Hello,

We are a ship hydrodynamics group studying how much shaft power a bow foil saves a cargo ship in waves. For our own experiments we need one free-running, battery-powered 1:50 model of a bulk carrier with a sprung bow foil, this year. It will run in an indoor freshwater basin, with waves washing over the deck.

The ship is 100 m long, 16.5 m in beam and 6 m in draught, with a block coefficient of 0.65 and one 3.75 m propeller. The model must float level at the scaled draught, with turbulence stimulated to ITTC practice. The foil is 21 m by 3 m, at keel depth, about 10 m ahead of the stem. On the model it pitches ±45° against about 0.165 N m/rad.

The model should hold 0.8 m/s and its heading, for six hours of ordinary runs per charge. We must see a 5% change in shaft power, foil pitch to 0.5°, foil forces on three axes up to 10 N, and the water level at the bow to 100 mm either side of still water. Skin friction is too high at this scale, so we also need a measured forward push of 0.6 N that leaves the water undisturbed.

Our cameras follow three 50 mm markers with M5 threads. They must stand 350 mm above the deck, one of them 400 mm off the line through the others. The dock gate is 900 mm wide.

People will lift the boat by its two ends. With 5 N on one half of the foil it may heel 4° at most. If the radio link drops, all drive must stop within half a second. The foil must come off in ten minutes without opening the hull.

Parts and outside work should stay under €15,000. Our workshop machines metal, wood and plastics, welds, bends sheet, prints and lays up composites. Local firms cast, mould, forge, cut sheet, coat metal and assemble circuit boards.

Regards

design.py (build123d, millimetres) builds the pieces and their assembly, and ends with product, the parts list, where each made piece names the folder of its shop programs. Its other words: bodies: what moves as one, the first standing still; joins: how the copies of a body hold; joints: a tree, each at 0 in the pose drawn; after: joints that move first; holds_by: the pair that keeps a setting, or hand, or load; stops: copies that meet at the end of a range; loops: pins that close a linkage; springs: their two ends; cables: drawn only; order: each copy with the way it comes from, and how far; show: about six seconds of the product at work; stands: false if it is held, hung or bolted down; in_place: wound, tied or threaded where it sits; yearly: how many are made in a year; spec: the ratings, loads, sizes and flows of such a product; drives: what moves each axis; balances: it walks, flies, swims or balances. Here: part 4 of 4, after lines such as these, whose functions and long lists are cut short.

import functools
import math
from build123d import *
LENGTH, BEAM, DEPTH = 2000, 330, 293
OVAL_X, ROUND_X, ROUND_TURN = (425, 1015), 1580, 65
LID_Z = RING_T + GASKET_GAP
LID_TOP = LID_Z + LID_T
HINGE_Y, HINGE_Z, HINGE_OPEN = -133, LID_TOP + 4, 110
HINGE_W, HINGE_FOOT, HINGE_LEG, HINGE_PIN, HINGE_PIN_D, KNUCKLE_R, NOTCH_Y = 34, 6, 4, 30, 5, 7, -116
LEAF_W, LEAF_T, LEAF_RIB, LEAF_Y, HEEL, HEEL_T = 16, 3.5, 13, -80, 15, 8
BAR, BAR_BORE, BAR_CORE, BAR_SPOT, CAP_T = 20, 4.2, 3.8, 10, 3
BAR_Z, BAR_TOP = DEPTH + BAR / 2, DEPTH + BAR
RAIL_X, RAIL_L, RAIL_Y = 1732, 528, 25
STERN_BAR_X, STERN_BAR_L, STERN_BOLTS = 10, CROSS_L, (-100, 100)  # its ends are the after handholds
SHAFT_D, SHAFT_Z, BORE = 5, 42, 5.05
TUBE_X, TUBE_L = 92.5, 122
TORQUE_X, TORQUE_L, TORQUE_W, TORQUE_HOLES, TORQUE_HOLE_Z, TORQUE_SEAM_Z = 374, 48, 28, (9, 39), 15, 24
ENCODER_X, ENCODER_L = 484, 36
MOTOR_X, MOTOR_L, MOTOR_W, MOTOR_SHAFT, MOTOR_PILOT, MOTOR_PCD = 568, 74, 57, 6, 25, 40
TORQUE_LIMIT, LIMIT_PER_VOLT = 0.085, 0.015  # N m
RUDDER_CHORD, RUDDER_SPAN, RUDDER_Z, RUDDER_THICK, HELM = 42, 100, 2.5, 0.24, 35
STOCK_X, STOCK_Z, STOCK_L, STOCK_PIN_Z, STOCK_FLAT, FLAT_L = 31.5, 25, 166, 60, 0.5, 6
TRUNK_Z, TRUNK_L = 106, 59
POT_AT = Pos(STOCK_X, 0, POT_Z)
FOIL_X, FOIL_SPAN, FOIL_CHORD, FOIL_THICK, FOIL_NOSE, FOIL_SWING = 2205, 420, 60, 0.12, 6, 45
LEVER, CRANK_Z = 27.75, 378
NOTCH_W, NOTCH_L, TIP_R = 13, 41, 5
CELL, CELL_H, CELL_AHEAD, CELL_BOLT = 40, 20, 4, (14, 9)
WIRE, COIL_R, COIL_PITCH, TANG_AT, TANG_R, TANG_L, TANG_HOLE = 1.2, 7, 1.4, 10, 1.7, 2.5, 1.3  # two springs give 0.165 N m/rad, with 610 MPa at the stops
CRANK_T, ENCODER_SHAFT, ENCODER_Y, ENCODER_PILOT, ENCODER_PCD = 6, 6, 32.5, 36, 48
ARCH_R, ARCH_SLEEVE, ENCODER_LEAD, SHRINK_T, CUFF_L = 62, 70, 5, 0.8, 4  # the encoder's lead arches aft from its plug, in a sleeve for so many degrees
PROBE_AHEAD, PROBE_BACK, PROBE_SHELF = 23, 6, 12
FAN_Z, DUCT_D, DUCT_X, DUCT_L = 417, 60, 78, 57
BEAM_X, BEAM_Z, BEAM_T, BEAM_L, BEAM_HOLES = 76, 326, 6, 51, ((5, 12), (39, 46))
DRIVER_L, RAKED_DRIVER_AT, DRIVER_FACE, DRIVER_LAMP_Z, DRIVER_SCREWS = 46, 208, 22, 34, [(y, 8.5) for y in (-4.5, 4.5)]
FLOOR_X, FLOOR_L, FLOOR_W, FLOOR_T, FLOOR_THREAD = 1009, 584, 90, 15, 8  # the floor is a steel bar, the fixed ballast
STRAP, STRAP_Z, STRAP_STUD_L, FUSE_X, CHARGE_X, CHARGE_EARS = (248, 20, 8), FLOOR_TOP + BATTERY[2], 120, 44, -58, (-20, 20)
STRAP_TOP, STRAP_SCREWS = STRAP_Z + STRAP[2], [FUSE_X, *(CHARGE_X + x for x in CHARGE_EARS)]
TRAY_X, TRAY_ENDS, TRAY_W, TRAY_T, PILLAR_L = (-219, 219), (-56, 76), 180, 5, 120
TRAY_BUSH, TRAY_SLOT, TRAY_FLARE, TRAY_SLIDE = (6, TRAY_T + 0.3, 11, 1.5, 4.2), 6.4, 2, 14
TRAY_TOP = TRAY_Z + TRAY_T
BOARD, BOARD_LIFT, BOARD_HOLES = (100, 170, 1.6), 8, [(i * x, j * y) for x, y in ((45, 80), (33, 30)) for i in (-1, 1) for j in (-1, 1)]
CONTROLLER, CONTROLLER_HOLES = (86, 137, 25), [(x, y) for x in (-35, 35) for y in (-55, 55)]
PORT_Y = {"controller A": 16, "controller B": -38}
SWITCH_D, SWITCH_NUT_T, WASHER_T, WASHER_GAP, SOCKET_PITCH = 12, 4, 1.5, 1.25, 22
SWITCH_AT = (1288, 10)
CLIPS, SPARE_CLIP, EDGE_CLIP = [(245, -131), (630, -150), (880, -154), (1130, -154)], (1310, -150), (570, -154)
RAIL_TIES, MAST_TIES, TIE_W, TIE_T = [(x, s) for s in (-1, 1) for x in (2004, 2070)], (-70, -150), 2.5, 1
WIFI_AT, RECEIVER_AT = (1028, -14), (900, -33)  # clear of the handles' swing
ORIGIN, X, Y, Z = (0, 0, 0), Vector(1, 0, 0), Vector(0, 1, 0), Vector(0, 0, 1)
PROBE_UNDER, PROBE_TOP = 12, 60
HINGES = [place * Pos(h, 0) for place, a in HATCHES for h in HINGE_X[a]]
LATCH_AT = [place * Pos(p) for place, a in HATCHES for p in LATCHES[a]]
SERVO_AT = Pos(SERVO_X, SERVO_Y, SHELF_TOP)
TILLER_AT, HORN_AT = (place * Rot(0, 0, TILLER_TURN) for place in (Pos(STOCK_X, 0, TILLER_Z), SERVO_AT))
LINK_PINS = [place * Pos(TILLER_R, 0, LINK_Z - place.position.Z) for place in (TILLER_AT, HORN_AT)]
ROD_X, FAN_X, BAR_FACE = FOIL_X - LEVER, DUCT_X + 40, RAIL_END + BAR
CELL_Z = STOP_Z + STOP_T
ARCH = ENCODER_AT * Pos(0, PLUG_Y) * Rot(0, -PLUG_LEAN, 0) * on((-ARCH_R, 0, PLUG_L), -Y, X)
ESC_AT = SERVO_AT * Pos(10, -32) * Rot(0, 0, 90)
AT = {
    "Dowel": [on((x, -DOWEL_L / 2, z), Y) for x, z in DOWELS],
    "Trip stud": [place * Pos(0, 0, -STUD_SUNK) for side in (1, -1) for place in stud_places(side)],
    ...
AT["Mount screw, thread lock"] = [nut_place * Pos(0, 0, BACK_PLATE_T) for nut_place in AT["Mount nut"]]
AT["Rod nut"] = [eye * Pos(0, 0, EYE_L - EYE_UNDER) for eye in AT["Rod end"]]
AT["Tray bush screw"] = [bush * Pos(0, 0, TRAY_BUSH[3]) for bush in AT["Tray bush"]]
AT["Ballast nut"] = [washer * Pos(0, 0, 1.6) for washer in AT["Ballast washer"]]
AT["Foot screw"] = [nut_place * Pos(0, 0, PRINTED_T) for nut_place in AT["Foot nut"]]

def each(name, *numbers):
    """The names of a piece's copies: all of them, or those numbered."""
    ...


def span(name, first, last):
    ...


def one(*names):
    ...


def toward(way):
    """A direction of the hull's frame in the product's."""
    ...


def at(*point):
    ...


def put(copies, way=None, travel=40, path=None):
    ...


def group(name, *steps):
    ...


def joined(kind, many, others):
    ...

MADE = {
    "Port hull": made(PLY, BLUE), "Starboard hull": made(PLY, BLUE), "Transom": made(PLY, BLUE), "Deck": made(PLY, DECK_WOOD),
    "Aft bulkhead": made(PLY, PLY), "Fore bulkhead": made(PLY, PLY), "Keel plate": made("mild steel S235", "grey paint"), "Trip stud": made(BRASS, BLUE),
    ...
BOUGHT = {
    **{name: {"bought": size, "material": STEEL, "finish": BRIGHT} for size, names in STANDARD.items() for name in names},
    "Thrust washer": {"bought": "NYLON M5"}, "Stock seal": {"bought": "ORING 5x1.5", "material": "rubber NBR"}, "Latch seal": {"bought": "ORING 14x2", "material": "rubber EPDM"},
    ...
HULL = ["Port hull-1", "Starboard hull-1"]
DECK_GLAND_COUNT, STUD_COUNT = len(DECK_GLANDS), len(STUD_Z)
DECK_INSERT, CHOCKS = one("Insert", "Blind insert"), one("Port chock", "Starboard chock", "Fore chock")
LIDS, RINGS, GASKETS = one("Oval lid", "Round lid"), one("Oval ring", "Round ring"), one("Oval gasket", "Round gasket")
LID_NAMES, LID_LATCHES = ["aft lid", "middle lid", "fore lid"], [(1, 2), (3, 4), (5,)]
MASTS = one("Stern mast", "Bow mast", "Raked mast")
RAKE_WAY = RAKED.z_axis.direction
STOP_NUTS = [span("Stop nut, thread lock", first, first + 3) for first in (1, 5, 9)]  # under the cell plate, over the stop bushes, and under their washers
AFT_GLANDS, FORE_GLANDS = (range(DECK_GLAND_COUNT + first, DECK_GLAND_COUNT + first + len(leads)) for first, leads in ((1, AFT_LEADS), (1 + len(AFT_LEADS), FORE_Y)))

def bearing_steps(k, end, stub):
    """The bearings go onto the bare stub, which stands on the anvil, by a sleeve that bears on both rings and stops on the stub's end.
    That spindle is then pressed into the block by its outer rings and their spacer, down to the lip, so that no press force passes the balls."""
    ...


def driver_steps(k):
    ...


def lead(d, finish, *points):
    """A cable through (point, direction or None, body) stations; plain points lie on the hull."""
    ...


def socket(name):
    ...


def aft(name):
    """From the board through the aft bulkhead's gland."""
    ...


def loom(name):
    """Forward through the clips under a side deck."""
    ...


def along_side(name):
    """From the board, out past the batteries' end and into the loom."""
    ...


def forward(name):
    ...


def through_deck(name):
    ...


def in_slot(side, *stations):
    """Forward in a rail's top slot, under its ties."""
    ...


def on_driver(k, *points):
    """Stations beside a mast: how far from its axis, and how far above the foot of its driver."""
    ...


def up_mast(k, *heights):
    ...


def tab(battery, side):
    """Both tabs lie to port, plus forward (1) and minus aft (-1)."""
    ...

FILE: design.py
def on_arch(*angles):
    """Stations of the foil encoder's lead, toward its plug."""
    return [(tuple((ARCH * Rot(0, 0, a) * Pos(ARCH_R, 0)).position), -(ARCH * Rot(0, 0, a)).y_axis.direction) for a in angles]


FUSE_AT, SWITCH_Z, CONTROLLER_X = Vector(FLOOR_X + FUSE_X, 0, STRAP_TOP + 22), DEPTH + WASHER_GAP - 28, FLOOR_X + TRAY_X[1] - CONTROLLER[0] / 2
CHARGE_SIDE = Vector(FLOOR_X + CHARGE_X, 9, STRAP_TOP + 12)
BEHIND_LEGS = [(OVAL_X[0] + x, HINGE_Y - HEEL + HINGE_LEG + 3) for x in (-85, 85)]
RUBBER, RED, GREY = "black rubber", "red plastic", "grey plastic"

product = {
    "name": "Free-running ship model (autonomous surface boat) with a sprung bow foil",
    "yearly": 1,
    "pieces": {**{name: {"folder": name.lower().replace(" ", "_"), **words} for name, words in MADE.items()}, **BOUGHT},
    "bodies": {
        "hull": HULL,
        "propeller": one("Propeller", "Propeller nut, thread lock", "Propeller shaft", "Thrust washer", "Collar washer", "Thrust collar", "Universal joint", "Aft stub shaft", "Fore stub shaft", "Bearing inner ring", "Coupler",
                         "Motor coupler", "Coupler screw", "Torque transducer shaft", "Shaft encoder rotor", "Motor rotor") + span("Set screw", 1, 4),
        "rudder": one("Rudder blade", "Rudder stock", "Rudder pin", "Tiller", "Rudder potentiometer rotor") + ["Link bush-1", "Link screw, thread lock-1", *span("Set screw", 5, 6)],
        "servo horn": ["Servo horn-1", "Link bush-2", "Link screw, thread lock-2"],
        "rudder link": ["Rudder link-1"],
        "foil": one("Foil half", "Foil spar", "Foil pin", "Bottom spring") + span("Spring sleeve", 1, 4),
        "pitch rod": one("Pitch rod", "Rod end", "Rod nut"),
        "crank": one("Crank", "Crank pin", "Crank clip", "Foil encoder shaft", "Top spring") + [*span("Spring sleeve", 5, 6), "Set screw-7"],
        "fan": ["Fan rotor-1"],
        **{name: [LIDS[k], *span("Hinge leaf", 2 * k + 1, 2 * k + 2), *span("Leaf screw", 4 * k + 1, 4 * k + 4), *each("Latch seal", *LID_LATCHES[k])]
           + one("Wireless unit", "Radio receiver") * (k == 1) for k, name in enumerate(LID_NAMES)},
        **{f"latch {n}": [f"Latch handle-{n}", f"Latch pawl-{n}", f"Latch insert-{n}", f"Latch screw, thread lock-{n}"] for n in sum(LID_LATCHES, ())},
    },
    "joins": [
        [*HULL, "glue"],
        *[[piece, half, "glue"] for half in HULL for piece in one("Dowel", "Transom", "Aft bulkhead", "Fore bulkhead", "Keel plate", "Fore chock", "Deck", "Drive bed", "Stern tube", "Rudder tube")],
        *joined("glue", each("Trip stud"), [HULL[0]] * STUD_COUNT + [HULL[1]] * STUD_COUNT),
        *joined("glue", CHOCKS[:2], HULL), *joined("glue", each("Ballast anchor"), CHOCKS), ["Servo shelf-1", HULL[1], "glue"],
        ["Battery frame-1", "Keel plate-1", "glue"], *joined("glue", one("Transom", "Aft bulkhead", "Fore bulkhead"), "Deck-1"),
        *joined("glue", each("Transom insert"), "Transom-1"),
        *joined("glue", DECK_INSERT + each("Backing bar"), "Deck-1"), *joined("glue", each("Backing bar"), HULL[::-1]),
        *joined("tie", each("Rail tie"), [f"Rail-{1 + (s > 0)}" for _, s in RAIL_TIES]), *joined("tie", each("Mast tie"), "Bow mast-1"),
        *joined("glue", one("Cable clip", "Edge clip", "Loom clip"), "Deck-1"), *joined("glue", RINGS, "Deck-1"), *joined("glue", GASKETS, RINGS), *joined("glue", each("Hinge pin"), each("Hinge base")),
        *joined("press", each("Latch insert"), each("Latch handle")),  # melted in
        *joined("glue", one("Seal bush", "Tube bush"), ["Stern tube-1"] * 2 + ["Rudder tube-1"] * 2), ["Shaft seal-1", "Seal bush-1", "press"],
        *joined("press", each("Bearing outer ring"), each("Bearing block", 1, 1, 2, 2)),  # a light fit with retaining compound; the stern tube takes the thrust
        *joined("press", each("Bearing inner ring"), ["Aft stub shaft-1"] * 2 + ["Fore stub shaft-1"] * 2),  # size for size on ground bar, with retaining compound
        ["Rudder blade-1", "Rudder stock-1", "glue"], ["Rudder pin-1", "Rudder blade-1", "glue"],
        ["Fan speed controller-1", "Servo shelf-1", "glue"], *joined("glue", one("Wireless unit", "Radio receiver"), "Oval lid-2"),  # by foam tape, so that they can be changed
        *joined("press", each("End cap"), one("Cross bar", "Stern bar", "Mid bar") * 2 + each("Upright")),
        *joined("glue", one("Strut core", "Strut pin"), "Strut fairing-1"), ["Pivot bush-1", "Strut fairing-1", "press"],
        *[[half, rod, "glue"] for half in each("Foil half") for rod in one("Foil spar", "Foil pin")], [*each("Foil half"), "glue"],  # foil, strut, rod and bottom spring are changed as one unit
        ["Crank pin-1", "Crank-1", "glue"], ["Fan duct-1", "Fan holder-1", "glue"],
        ["Lead sleeve-1", "Foil encoder body-1", "press"],  # shrunk on
        *joined("glue", each("Marker stud"), MASTS), *joined("glue", each("Driver case"), MASTS), *joined("glue", each("Status lamp"), each("Driver case")),
        *joined("clamp", MASTS[:2], each("Mast foot")), [MASTS[2], "Rake knuckle-1", "glue"], ["Ferrule-1", "Raked mast-1", "glue"], ["Topmast-1", "Ferrule-1", "glue"],
    ],
    "joints": [
        {"name": "propeller", "type": "hinge", "on": "hull", "moves": "propeller", "at": at(TUBE_X, 0, SHAFT_Z), "axis": toward(X)},
        {"name": "rudder", "type": "hinge", "on": "hull", "moves": "rudder", "at": at(STOCK_X, 0, TRUNK_Z), "axis": toward(Z), "range": [-HELM, HELM]},
        {"name": "servo horn", "type": "hinge", "on": "hull", "moves": "servo horn", "at": at(HORN_AT), "axis": toward(Z)},
        {"name": "rudder link", "type": "hinge", "on": "rudder", "moves": "rudder link", "at": at(LINK_PINS[0]), "axis": toward(Z)},
        {"name": "foil pitch", "type": "hinge", "on": "hull", "moves": "foil", "at": at(FOIL_X, 0, 0), "axis": toward(Y), "range": [-FOIL_SWING, FOIL_SWING]},
        {"name": "pitch rod", "type": "hinge", "on": "foil", "moves": "pitch rod", "at": at(ROD_X, 0, 0), "axis": toward(Y)},
        {"name": "encoder crank", "type": "hinge", "on": "hull", "moves": "crank", "at": at(FOIL_X, ENCODER_Y, CRANK_Z), "axis": toward(Y)},
        {"name": "fan", "type": "hinge", "on": "hull", "moves": "fan", "at": at(FAN_X, 0, FAN_Z), "axis": toward(X)},
        *[{"name": name, "type": "hinge", "on": "hull", "moves": name, "at": at(HINGES[2 * k] * Pos(0, HINGE_Y, HINGE_Z)), "axis": toward(HINGES[2 * k].x_axis.direction), "range": [0, HINGE_OPEN],
           "after": {f"latch {n}": 180 for n in LID_LATCHES[k]}, "holds_by": "hand"} for k, name in enumerate(LID_NAMES)],  # shut by its latches, open by its weight past the centre
        *[{"name": f"latch {n}", "type": "hinge", "on": name, "moves": f"latch {n}", "at": at(LATCH_AT[n - 1] * Pos(0, 0, LID_Z)), "axis": toward(Z), "holds_by": [f"Latch seal-{n}", f"Latch handle-{n}"]}
          for name, latches in zip(LID_NAMES, LID_LATCHES) for n in latches],
    ],
    "loops": [{"between": ["rudder link", "servo horn"], "at": at(LINK_PINS[1]), "axis": toward(Z)}, {"between": ["pitch rod", "crank"], "at": at(ROD_X, 0, CRANK_Z), "axis": toward(Y)}],
    "stops": [*[{"joint": "foil pitch", "at": s * FOIL_SWING, "between": ["Pitch rod-1", "Strut fairing-1"]} for s in (-1, 1)],
              *[{"joint": name, "at": HINGE_OPEN, "between": [f"Hinge leaf-{2 * k + 1}", f"Hinge base-{2 * k + 1}"]} for k, name in enumerate(LID_NAMES)]],
    "springs": [{"copy": "Bottom spring-1", "from": ["pitch rod", at(ROD_X, 1, TANG_AT)], "to": ["foil", at(ROD_X - TANG_AT, NOTCH_W + 2, 0)]},
                {"copy": "Top spring-1", "from": ["pitch rod", at(ROD_X, 1, CRANK_Z - TANG_AT)], "to": ["crank", at(ROD_X + TANG_AT, NOTCH_W + 2, CRANK_Z)]}],
    "drives": [
        {"joint": "propeller", "by": ["Motor stator-1", "Motor rotor-1"], "rated": 0.085, "peak": TORQUE_LIMIT, "speed": 3410 * 6},  # the motor's own speed, which it reaches with the propeller off
        {"joint": "rudder", "by": ["Servo case-1", "Servo horn-1"], "rated": 0.25, "peak": 0.75, "speed": 300},
        {"joint": "fan", "by": ["Fan duct-1", "Fan rotor-1"], "rated": 0.01, "peak": 0.02, "speed": 18000 * 6},
    ],
    "balances": True,  # it swims
    "stands": False,  # it floats with the foil under its keel, is lifted by the bars at its two ends, and lies in a cradle ashore, where the hatches are opened
    # Rails: 24 V 5 A from two batteries in series, by the fuse and the main switch to the interface board, which makes 12 V 2 A, 5 V 2 A (servo) and 5 V 1 A (sensors).
    # Switched 24 V: propeller motor 1.9 A at its torque limit, with its built-in drive ("motor"); fan speed controller 1 A ("fan") and on to the fan. The board's watchdog holds the relay in only while the
    # controller sends its heartbeat (it stops under 22 V) and the receiver its pulses: a boot, a hang, a lost link or the transmitter switched off cuts both drives in 0.1 s.
    # Behind the relay a MOSFET ramps the rail up with under 2 A once the contact has settled, and opens with it, so that either alone stops the drives; the controller reads both back.
    # The motor's lead has seven cores: plus, minus, signal ground, torque limit, speed and direction at 12 V from the board's level shifter, and on/off from the switched rail.
    # Steady 24 V: wave probe ("probe"). 12 V: controller ("controller supply"), Wi-Fi unit ("wifi"), three marker drivers and on to their spheres. 5 V servo: rudder servo ("servo").
    # 5 V sensors: rudder potentiometer, shaft encoder, foil encoder and receiver to the controller's inputs; torque transducer, fan cell and foil cell to the board's five bridge amplifiers, each by a pair of its own.
    # The batteries are charged in place, with the middle lid open, by the socket behind the fuse. Two 34-way ribbons join board and controller. There are no brakes; the main switch on deck cuts everything.
    "cables": [
        lead(3, RED, (tab(1, 1), Z), (1091, 32, 190), (tuple(FUSE_AT + X * 28), -Z)),
        lead(3, RED, (tuple(FUSE_AT + X * 10), Z), (1062, 60, 212), (1078, 118, 258), loom("fuse")[1], (1225, 100, 262), (1275, 35, 240), ((SWITCH_AT[0] + 2.5, SWITCH_AT[1], SWITCH_Z), Z)),
        lead(3, RED, *along_side("supply"), (1220, 94, 258), (1266, 32, 240), ((SWITCH_AT[0] - 2.5, SWITCH_AT[1], SWITCH_Z), Z)),
        lead(3, RUBBER, *socket("supply"), (875, 66, 208), (tab(0, -1), -Z)),
        lead(3, RED, (tab(0, 1), Z), (FLOOR_X, 63, 163), (tab(1, -1), -Z)),
        lead(3, RED, (tuple(FUSE_AT + X * 18), Z), (1040, 36, 192), (980, 44, 176), (tuple(CHARGE_SIDE + X * 4), -Y)),
        lead(3, RUBBER, (tab(0, -1), Z), (934, 46, 162), (tuple(CHARGE_SIDE - X * 4), -Y)),
        lead(3, RUBBER, *along_side("controller supply"), (CONTROLLER_X - 21, 112, 245), (CONTROLLER_X - 21, 72, 190), ((CONTROLLER_X, 52, TRAY_TOP + 12), X)),
        *[lead(1.3, GREY, *socket(port), ((872, lane, 200), X), ((1130, lane, 190), X), (CONTROLLER_X - 19, (lane + y) / 2, 185 + y / 4), ((CONTROLLER_X - 1, y, TRAY_TOP + 12), X))
          for (port, y), lane in zip(PORT_Y.items(), (-96, -100))],
        lead(6, RUBBER, *aft("motor"), (638, 55, 175), ((MOTOR_X + MOTOR_L - 12, 0, SHAFT_Z + MOTOR_W / 2 + 5), -Z)),
        lead(4, GREY, *aft("shaft encoder"), (570, -12, 190), ((ENCODER_X + ENCODER_L - 9, 0, SHAFT_Z + 24), -Z)),
        lead(4, GREY, *aft("torque"), (560, -20, 222), (450, -12, 185), ((TORQUE_X + TORQUE_L / 2, 0, SHAFT_Z + 54), -Z)),
        lead(4, RUBBER, *aft("servo"), (560, 8, 225), (420, -35, 150), (tuple((SERVO_AT * Pos(30, 0, -21)).position), -X)),
        lead(4, GREY, *aft("rudder angle"), (450, -8, 225), (200, -35, 215), (70, -32, 194), (tuple((POT_AT * Rot(0, 0, -45) * Pos(11, 0, 4)).position), Y - X)),
        lead(5, RUBBER, *aft("fan"), (560, 18, 240), (380, -70, 200), (tuple((ESC_AT * Pos(0, -24, 5)).position), -X)),
        lead(4, RUBBER, (tuple((ESC_AT * Pos(0, 24, 5)).position), -X), (205, -55, 200), (130, 55, 235), *through_deck("fan"), (85, 58, 352), (48, 22, 385), (44, 4, 410), ((DUCT_X - 16, 0, FAN_Z), X)),
        lead(4, "blue plastic", *aft("fan cell"), (560, -122, 245), (350, -115, 245), (170, -90, 238), *through_deck("fan cell"), (90, -58, 356), ((BEAM_X + BEAM_T / 2, -6, BEAM_Z + 16), Y)),
        lead(4, RUBBER, *along_side("stern marker"), (1225, -120, 250), *through_deck("stern marker"), (1240, -122, 338), (1195, -148, 305),
             *[((x, y, DEPTH + 4.5), -X) for x, y in sorted([*CLIPS, EDGE_CLIP, *BEHIND_LEGS], reverse=True)], (130, -116, 299), (45, -75, 325), (12, -28, 350), *up_mast(0, -425, -60)),
        lead(4, RUBBER, *along_side("wifi"), (1245, -105, 245), *through_deck("wifi"), (1255, -102, 362), (1195, -95, 364), (1168, -40, 352), (1148, -12, 336),
             ((WIFI_AT[0] + 59, WIFI_AT[1], DEPTH + LID_TOP + 13), -X, "middle lid")),
        lead(4, GREY, *along_side("receiver"), (1250, -80, 250), *through_deck("receiver"), (1262, -25, 352), (1215, -22, 345), (1182, -60, 328),
             ((1110, -77, 320), -X, "middle lid"), ((1000, -77, 320), -X, "middle lid"),
             ((RECEIVER_AT[0] + 42.5, RECEIVER_AT[1] - 12, DEPTH + LID_TOP + 10), -X, "middle lid")),
        lead(4, GREY, *forward("raked marker"), (1380, -74, 245), *through_deck("raked marker"), (1372, -55, 358), (1352, 60, 362), (1335, 145, 372), *up_mast(2, -130, -60)),
        lead(4, RUBBER, *forward("bow marker"), (1402, -100, 243), *through_deck("bow marker"), (1465, -122, 358), (1555, -140, 348), (1640, -143, 300), (1720, -126, 297), (1800, -72, 303), (1860, -50, 319), (2000, -30, 318), (2085, -30, 342), *up_mast(1, -215, -60)),
        lead(4, GREY, *forward("probe"), (1372, 104, 243), *through_deck("probe"), (1392, 130, 340), (1470, 142, 305), (1600, 150, 298), (1740, 112, 300), (1830, 62, 320), (2000, 42, 318), (2200, 48, 320),
             (2272, 50, 350), (2298, 18, 382), ((BAR_FACE + PROBE_AHEAD, 0, DEPTH + PROBE_TOP), -Z)),
        lead(4, "blue plastic", *forward("foil cell"), (1470, -105, 240), (1660, -95, 235), *through_deck("foil cell"), (1765, -55, 340), *in_slot(-1, 1840, 2076), (2092, -35, 321), (2110, -46, 300), (2135, -50, 280), (2190, -48, 278),
             ((FOIL_X + CELL_AHEAD, -CELL / 2, CELL_Z + 10), Y)),
        lead(ENCODER_LEAD, RUBBER, *forward("foil encoder"), (1470, 105, 240), (1660, 95, 235), *through_deck("foil encoder"), (1768, 55, 342), (1812, RAIL_Y + 1, 324), *in_slot(1, 1850, 2008), (2030, 32, 336), (2018, 48, 380), (2004, 58, 432), (2026, 63, 474),
             *on_arch(ARCH_SLEEVE, ARCH_SLEEVE / 2, 0)),
        *[lead(2, RUBBER, *on_driver(k, (15, DRIVER_L - 6), (15, 68))) for k in (0, 1)],
        lead(2, RUBBER, *on_driver(2, (15, DRIVER_L - 6), (15, 52), (8, 85), (8, 135), (11, 160), (11, 195), (7, 225), (7, 258))),
    ],
    "order": [
        put("Port hull"), put("Dowel", -Y),
        group("stern tube", put("Stern tube"), put(["Tube bush-1"], -X), put("Seal bush", X), put("Shaft seal", X)), put("@stern tube", -Y),
        group("rudder tube", put("Rudder tube"), put(["Tube bush-2"], -Z)), put("@rudder tube", -Y),
        *[step for name, wall, glands, way in (("aft bulkhead", "Aft bulkhead", AFT_GLANDS, -X), ("fore bulkhead", "Fore bulkhead", FORE_GLANDS, X))
          for step in (group(name, put(wall), put(each("Gland seal", *glands), way), put(each("Gland", *glands), way), put(each("Gland nut", *glands), -way)), put(f"@{name}", -Y, 150))],
        put("Starboard hull", -Y, 160),
        *[put([f"Trip stud-{k + 1}"], place.z_axis.direction, 12) for k, place in enumerate(AT["Trip stud"])],
        put("Transom", -X), put("Transom insert", -X), put("Keel plate", Z, 300), put("Battery frame", Z, 280),
        group("propeller", put("Propeller shaft"), put("Propeller nut, thread lock", -X), put("Propeller", -X), put("Thrust washer", X, 200)), put("@propeller", -X, 220),
        put("Collar washer", path=[[62, 0, 0], [0, 0, 260]]), put("Thrust collar", path=[[62, 0, 0], [0, 0, 260]]), put(["Set screw-1"], Z),
        put("Universal joint", path=[[16, 0, 0], [0, 0, 260]]), put(["Set screw-2"], Z),
        *bearing_steps(1, "aft", "Aft stub shaft"), *bearing_steps(2, "fore", "Fore stub shaft"),
        group("motor", put("Motor mount"), put(one("Motor stator", "Motor rotor"), X), put("Motor screw", -X)),
        group("drive line", put("Drive bed"), put("@aft block", Z), put(span("Bed screw", 1, 2), Z), put("Torque stay", Z), put(span("Stay screw", 1, 2), Z),
              put(["Coupler-1"], X, 100), put(one("Torque transducer body", "Torque transducer shaft"), X, 80), put(span("Stay screw", 3, 4), Y), put(["Coupler-2"], X),
              put("@fore block", X), put(span("Bed screw", 3, 4), Z), put(one("Shaft encoder body", "Shaft encoder rotor"), X, 80), put(span("Stay screw", 5, 6), X, 10), put(["Set screw-4"], Z),
              put("Motor coupler", X), put("@motor", X), put(span("Bed screw", 5, 6), Z), put("Coupler screw", Z)),
        put("@drive line", path=[[16, 0, 0], [0, 0, 10], [0, 0, 290]]), put(["Set screw-3"], Z),
        *[step for k, name in enumerate(CHOCKS) for step in (group(f"chock {k + 1}", put([name]), put(each("Ballast anchor", k + 1), -Z, 50)), put(f"@chock {k + 1}", Z, 280))],
        put("Ballast stud", Z), put("Servo shelf", path=[[0, 20, 0], [0, 0, 170]]), put("Fan speed controller", Z),
        put("Potentiometer bracket", Z, 140), put("Transom screw", X), put(["Tube bush-3"], Z), put("Stock seal", Z),
        group("rudder", put("Rudder stock"), put("Rudder blade", -Z, 90), put("Rudder pin", Y)), put("@rudder", -Z, 200),
        put("Tiller", Z), put(["Set screw-5"], -TILLER_AT.y_axis.direction, 10),
        put(one("Rudder potentiometer body", "Rudder potentiometer rotor"), Z), put(["Set screw-6"], X, 10),
        put(one("Servo case", "Servo horn"), Z), put("Servo screw", Z), put("Link bush", Z), put("Rudder link", Z), put("Link screw, thread lock", Z),
        put(one("Strap stud", "Pillar"), Z), put("Battery", Z, 270),
        *[put([plate], Z, 130) for plate in each("Ballast plate")], put("Ballast washer", Z, 60), put("Ballast nut", Z, 60),
        put("Battery strap", Z), put("Wing nut", Z), put(one("Fuse holder", "Charging socket"), Z), put("Strap screw", Z),
        put("Tray bush", Z), put("Tray bush screw", Z),
        group("board tray", put(["Tray-1"]), put("Board spacer", Z), put(each("Under screw")[:len(BOARD_HOLES)], -Z), put("Interface board", Z), put("Board screw", Z)),
        group("controller tray", put(["Tray-2"]), put("Controller", Z), put(each("Under screw")[len(BOARD_HOLES):], -Z)),
        put("@board tray", path=[[TRAY_SLIDE, 0, 0], [0, 0, 140]]), put("@controller tray", path=[[-TRAY_SLIDE, 0, 0], [0, 0, 140]]), put("Tray screw", Z),
        *[group(f"handle {n}", put([f"Latch handle-{n}"]), put([f"Latch insert-{n}"], -Z)) for n in sum(LID_LATCHES, ())],
        group("deck", put("Deck"), put(DECK_INSERT, Z), put(one("Backing bar", "Loom clip"), -Z), put(span("Gland seal", 1, DECK_GLAND_COUNT) + one("Switch seal"), Z),
              put(span("Gland", 1, DECK_GLAND_COUNT) + one("Main switch"), Z), put(span("Gland nut", 1, DECK_GLAND_COUNT) + one("Switch nut"), -Z),
              put(RINGS, Z), put("Ring screw", -Z), put(GASKETS, Z), put(LIDS, Z), put("Hinge base", Z), put("Hinge leaf", Z),
              *[put([f"Hinge pin-{k + 1}"], h.x_axis.direction * (-1) ** (k + 1), HINGE_PIN + 2) for k, h in enumerate(HINGES)], put("Base screw", Z), put("Leaf screw", Z),
              put("Latch seal", Z), *[put(f"@handle {n}", Z) for n in sum(LID_LATCHES, ())], put("Latch pawl", -Z), put("Latch screw, thread lock", -Z)),
        put("@deck", Z, 60), put(one("Wireless unit", "Radio receiver", "Cable clip", "Edge clip"), Z),
        group("stern bar", put("Stern bar"), put(span("Foot nut", 1, 2) + each("Stern plate nut"), Y, 330), put(["End cap-2"], -Y), put(["End cap-5"], Y)), put("@stern bar", Z),
        put("Fan rail", Z), put(span("Foot nut", 7, 8), X, 65),
        group("mid bar", put("Mid bar"), put(span("Foot nut", 5, 6), Y, 90), put(["End cap-3"], -Y), put(["End cap-6"], Y)), put("@mid bar", Z),
        put("Bar washer", Z), put("Bar bolt", Z), put("Stern plate", -X), put("Stern plate screw", -X),
        group("stub bar", put(["Short bar-2"]), put(["Bracket side nut-7"], X), put(["Corner bracket-7"], -Y), put(["Bracket side screw-7"], -Y)), put("@stub bar", Z), put(["Bracket foot screw-1"], Z),
        put("Fan foot", Z), put(span("Foot screw", 7, 8), Z),
        group("fan", put("Fan holder"), put(one("Fan duct", "Fan rotor"), X, 60), put("Fan load cell", X, 10), put("Fan holder screw", -X)), put("@fan", -X), put("Fan post screw", X, 20),
        group("strut", put("Strut fairing"), put("Pivot bush", Y), put("Strut core", Z, 220), put("Strut pin", Y)),
        group("port foil", put(["Foil half-1"]), put(one("Foil spar", "Foil pin"), -Y, 190), put(["Spring sleeve-1"], -Y, 50), put("Bottom spring", -Y, 50), put(["Spring sleeve-2"], -Y, 50)),
        group("crank", put("Crank"), put("Crank pin", -Y), put(["Spring sleeve-5"], -Y), put("Top spring", -Y), put(["Spring sleeve-6"], -Y)),
        group("bridge", put(["Short bar-1"]), put(span("Bracket side nut", 10, 11) + span("Foot nut", 3, 4), Y, 80), put(span("Corner bracket", 10, 11), -X), put(span("Bracket side screw", 10, 11), -X)),
        *[group(f"upright {n}", put([f"Upright-{n}"]), put([f"Bracket side nut-{7 + n}", *span("Mount nut", 2 * n - 1, 2 * n)], Z, 120), put([f"End cap-{6 + n}"], Z),
                put([f"Corner bracket-{7 + n}"], -X), put([f"Bracket side screw-{7 + n}"], -X)) for n in (1, 2)],
        group("outrigger", put("Rail"), put(each("Rail nut") + span("Bracket side nut", 1, 6), X, 540), put("Stop stud", -Z), put("Cell plate", -Z, 50), put(STOP_NUTS[0], -Z), put(STOP_NUTS[1], -Z),
              put(span("Corner bracket", 1, 3), -Y), put(span("Bracket side screw", 1, 3), -Y), put(span("Corner bracket", 4, 6), Y), put(span("Bracket side screw", 4, 6), Y),
              put("Foil load cell", -Z), put("Cell screw", Z), put("Stop bush", -Z), put("Stop plate", -Z), put("Strut clamp", -Z), put("Clamp screw", -Z, 60),
              put("Stop washer", -Z, 60), put(STOP_NUTS[2], -Z, 60),
              put("@strut", -Z, 60), put("Core screw", X),
              put("@upright 1", Z), put("@upright 2", Z), put(span("Bracket foot screw", 2, 3), Z),
              put("Pitch rod", Z, 330), put(["Rod nut-1"], -Z), put(["Rod end-1"], -Z), put(["Rod nut-2"], Z), put(["Rod end-2"], Z),
              put("@port foil", Y, 200), put(["Spring sleeve-4"], -Y), put(["Spring sleeve-3"], -Y), put(["Foil half-2"], -Y, 190),
              put("@crank", Y), put("Crank clip", Z, 10),
              put("Encoder mount", Y, 90), put("Mount screw, thread lock", -X, 12), put(one("Foil encoder body", "Foil encoder shaft"), Y), put("Encoder screw", -Y), put(["Set screw-7"], X, 10),
              put("@bridge", Z), put(span("Bracket foot screw", 4, 5), Z),
              put("Cross bar", X), put(["End cap-1"], -Y), put(["End cap-4"], Y), put("Probe bracket", X), put("Cross bar screw", X),
              put("Wave probe", Z), put(["Probe nut-1"], -Z), put(["Probe nut-2"], Z, 60)),
        put("@outrigger", Z, 320), put("Outrigger screw", Z),
        *[step for n in (1, 2) for step in (group(f"foot {n}", put(each("Mast foot", n)), put(each("Mast screw", n), X), put(each("Mast nut", n), -X)), put(f"@foot {n}", Z))],
        put("Rake bracket", Z), put(span("Foot screw", 1, 6), Z),
        *[step for k in (0, 1) for step in (
            group(f"mast {k + 1}", put([MASTS[k]]), put([f"Driver case-{k + 1}"], Z, 60), *driver_steps(k), put([f"Marker stud-{k + 1}"], Z), put([f"Marker-{k + 1}"], Z)),
            put(f"@mast {k + 1}", Z))],
        group("raked mast", put("Raked mast"), put("Rake knuckle", -RAKE_WAY), put(["Driver case-3"], RAKE_WAY, 200), *driver_steps(2),
              put("Ferrule", RAKE_WAY), put("Topmast", RAKE_WAY), put(["Marker-3"], RAKE_WAY)),
        put("@raked mast", Z, 60), put("Rake bolt", X, 45), put("Rake nut", -X, 10),
        {"put": one("Rail tie", "Mast tie"), "in_place": "tied"}, put("Lead sleeve", ARCH.y_axis.direction, 20),
    ],
    "show": [
        {"move": {"propeller": -720, "fan": 1440, "foil pitch": 35, "rudder": 15}, "seconds": 1.2},
        {"move": {"propeller": -1800, "fan": 3600, "foil pitch": -12, "rudder": HELM}, "seconds": 1.6},
        {"move": {"propeller": -2880, "fan": 5760, "foil pitch": 40, "rudder": -HELM}, "seconds": 1.8},
        {"move": {"propeller": -3600, "fan": 7200, "foil pitch": 0, "rudder": 0}, "seconds": 1.4},
    ],
    "spec": {"grams": 51500, "volts": 24, "watts": 35, "run_hours": 6, "use": "boat, wet, indoor basin",
             "loads": [{"on": "Cross bar-1", "newtons": 222, "way": toward(Z), "at": at(BAR_FACE - BAR / 2, 0, BAR_Z)},  # lifted by the cross bar
                       {"on": "Stern bar-1", "newtons": 282, "way": toward(Z), "at": at(STERN_BAR_X, 0, BAR_Z)},  # and by the stern bar
                       *[{"on": half, "newtons": 5, "way": toward(Z), "at": at(FOIL_X - 9, s * FOIL_SPAN / 4, 0)} for half, s in zip(each("Foil half"), (1, -1))],  # the foil's full 10 N
                       {"on": "Rudder blade-1", "newtons": 5, "way": toward(Y), "at": at(STOCK_X, 0, RUDDER_SPAN / 2)}, {"joint": "propeller", "newton_metres": 0.1}]},
}
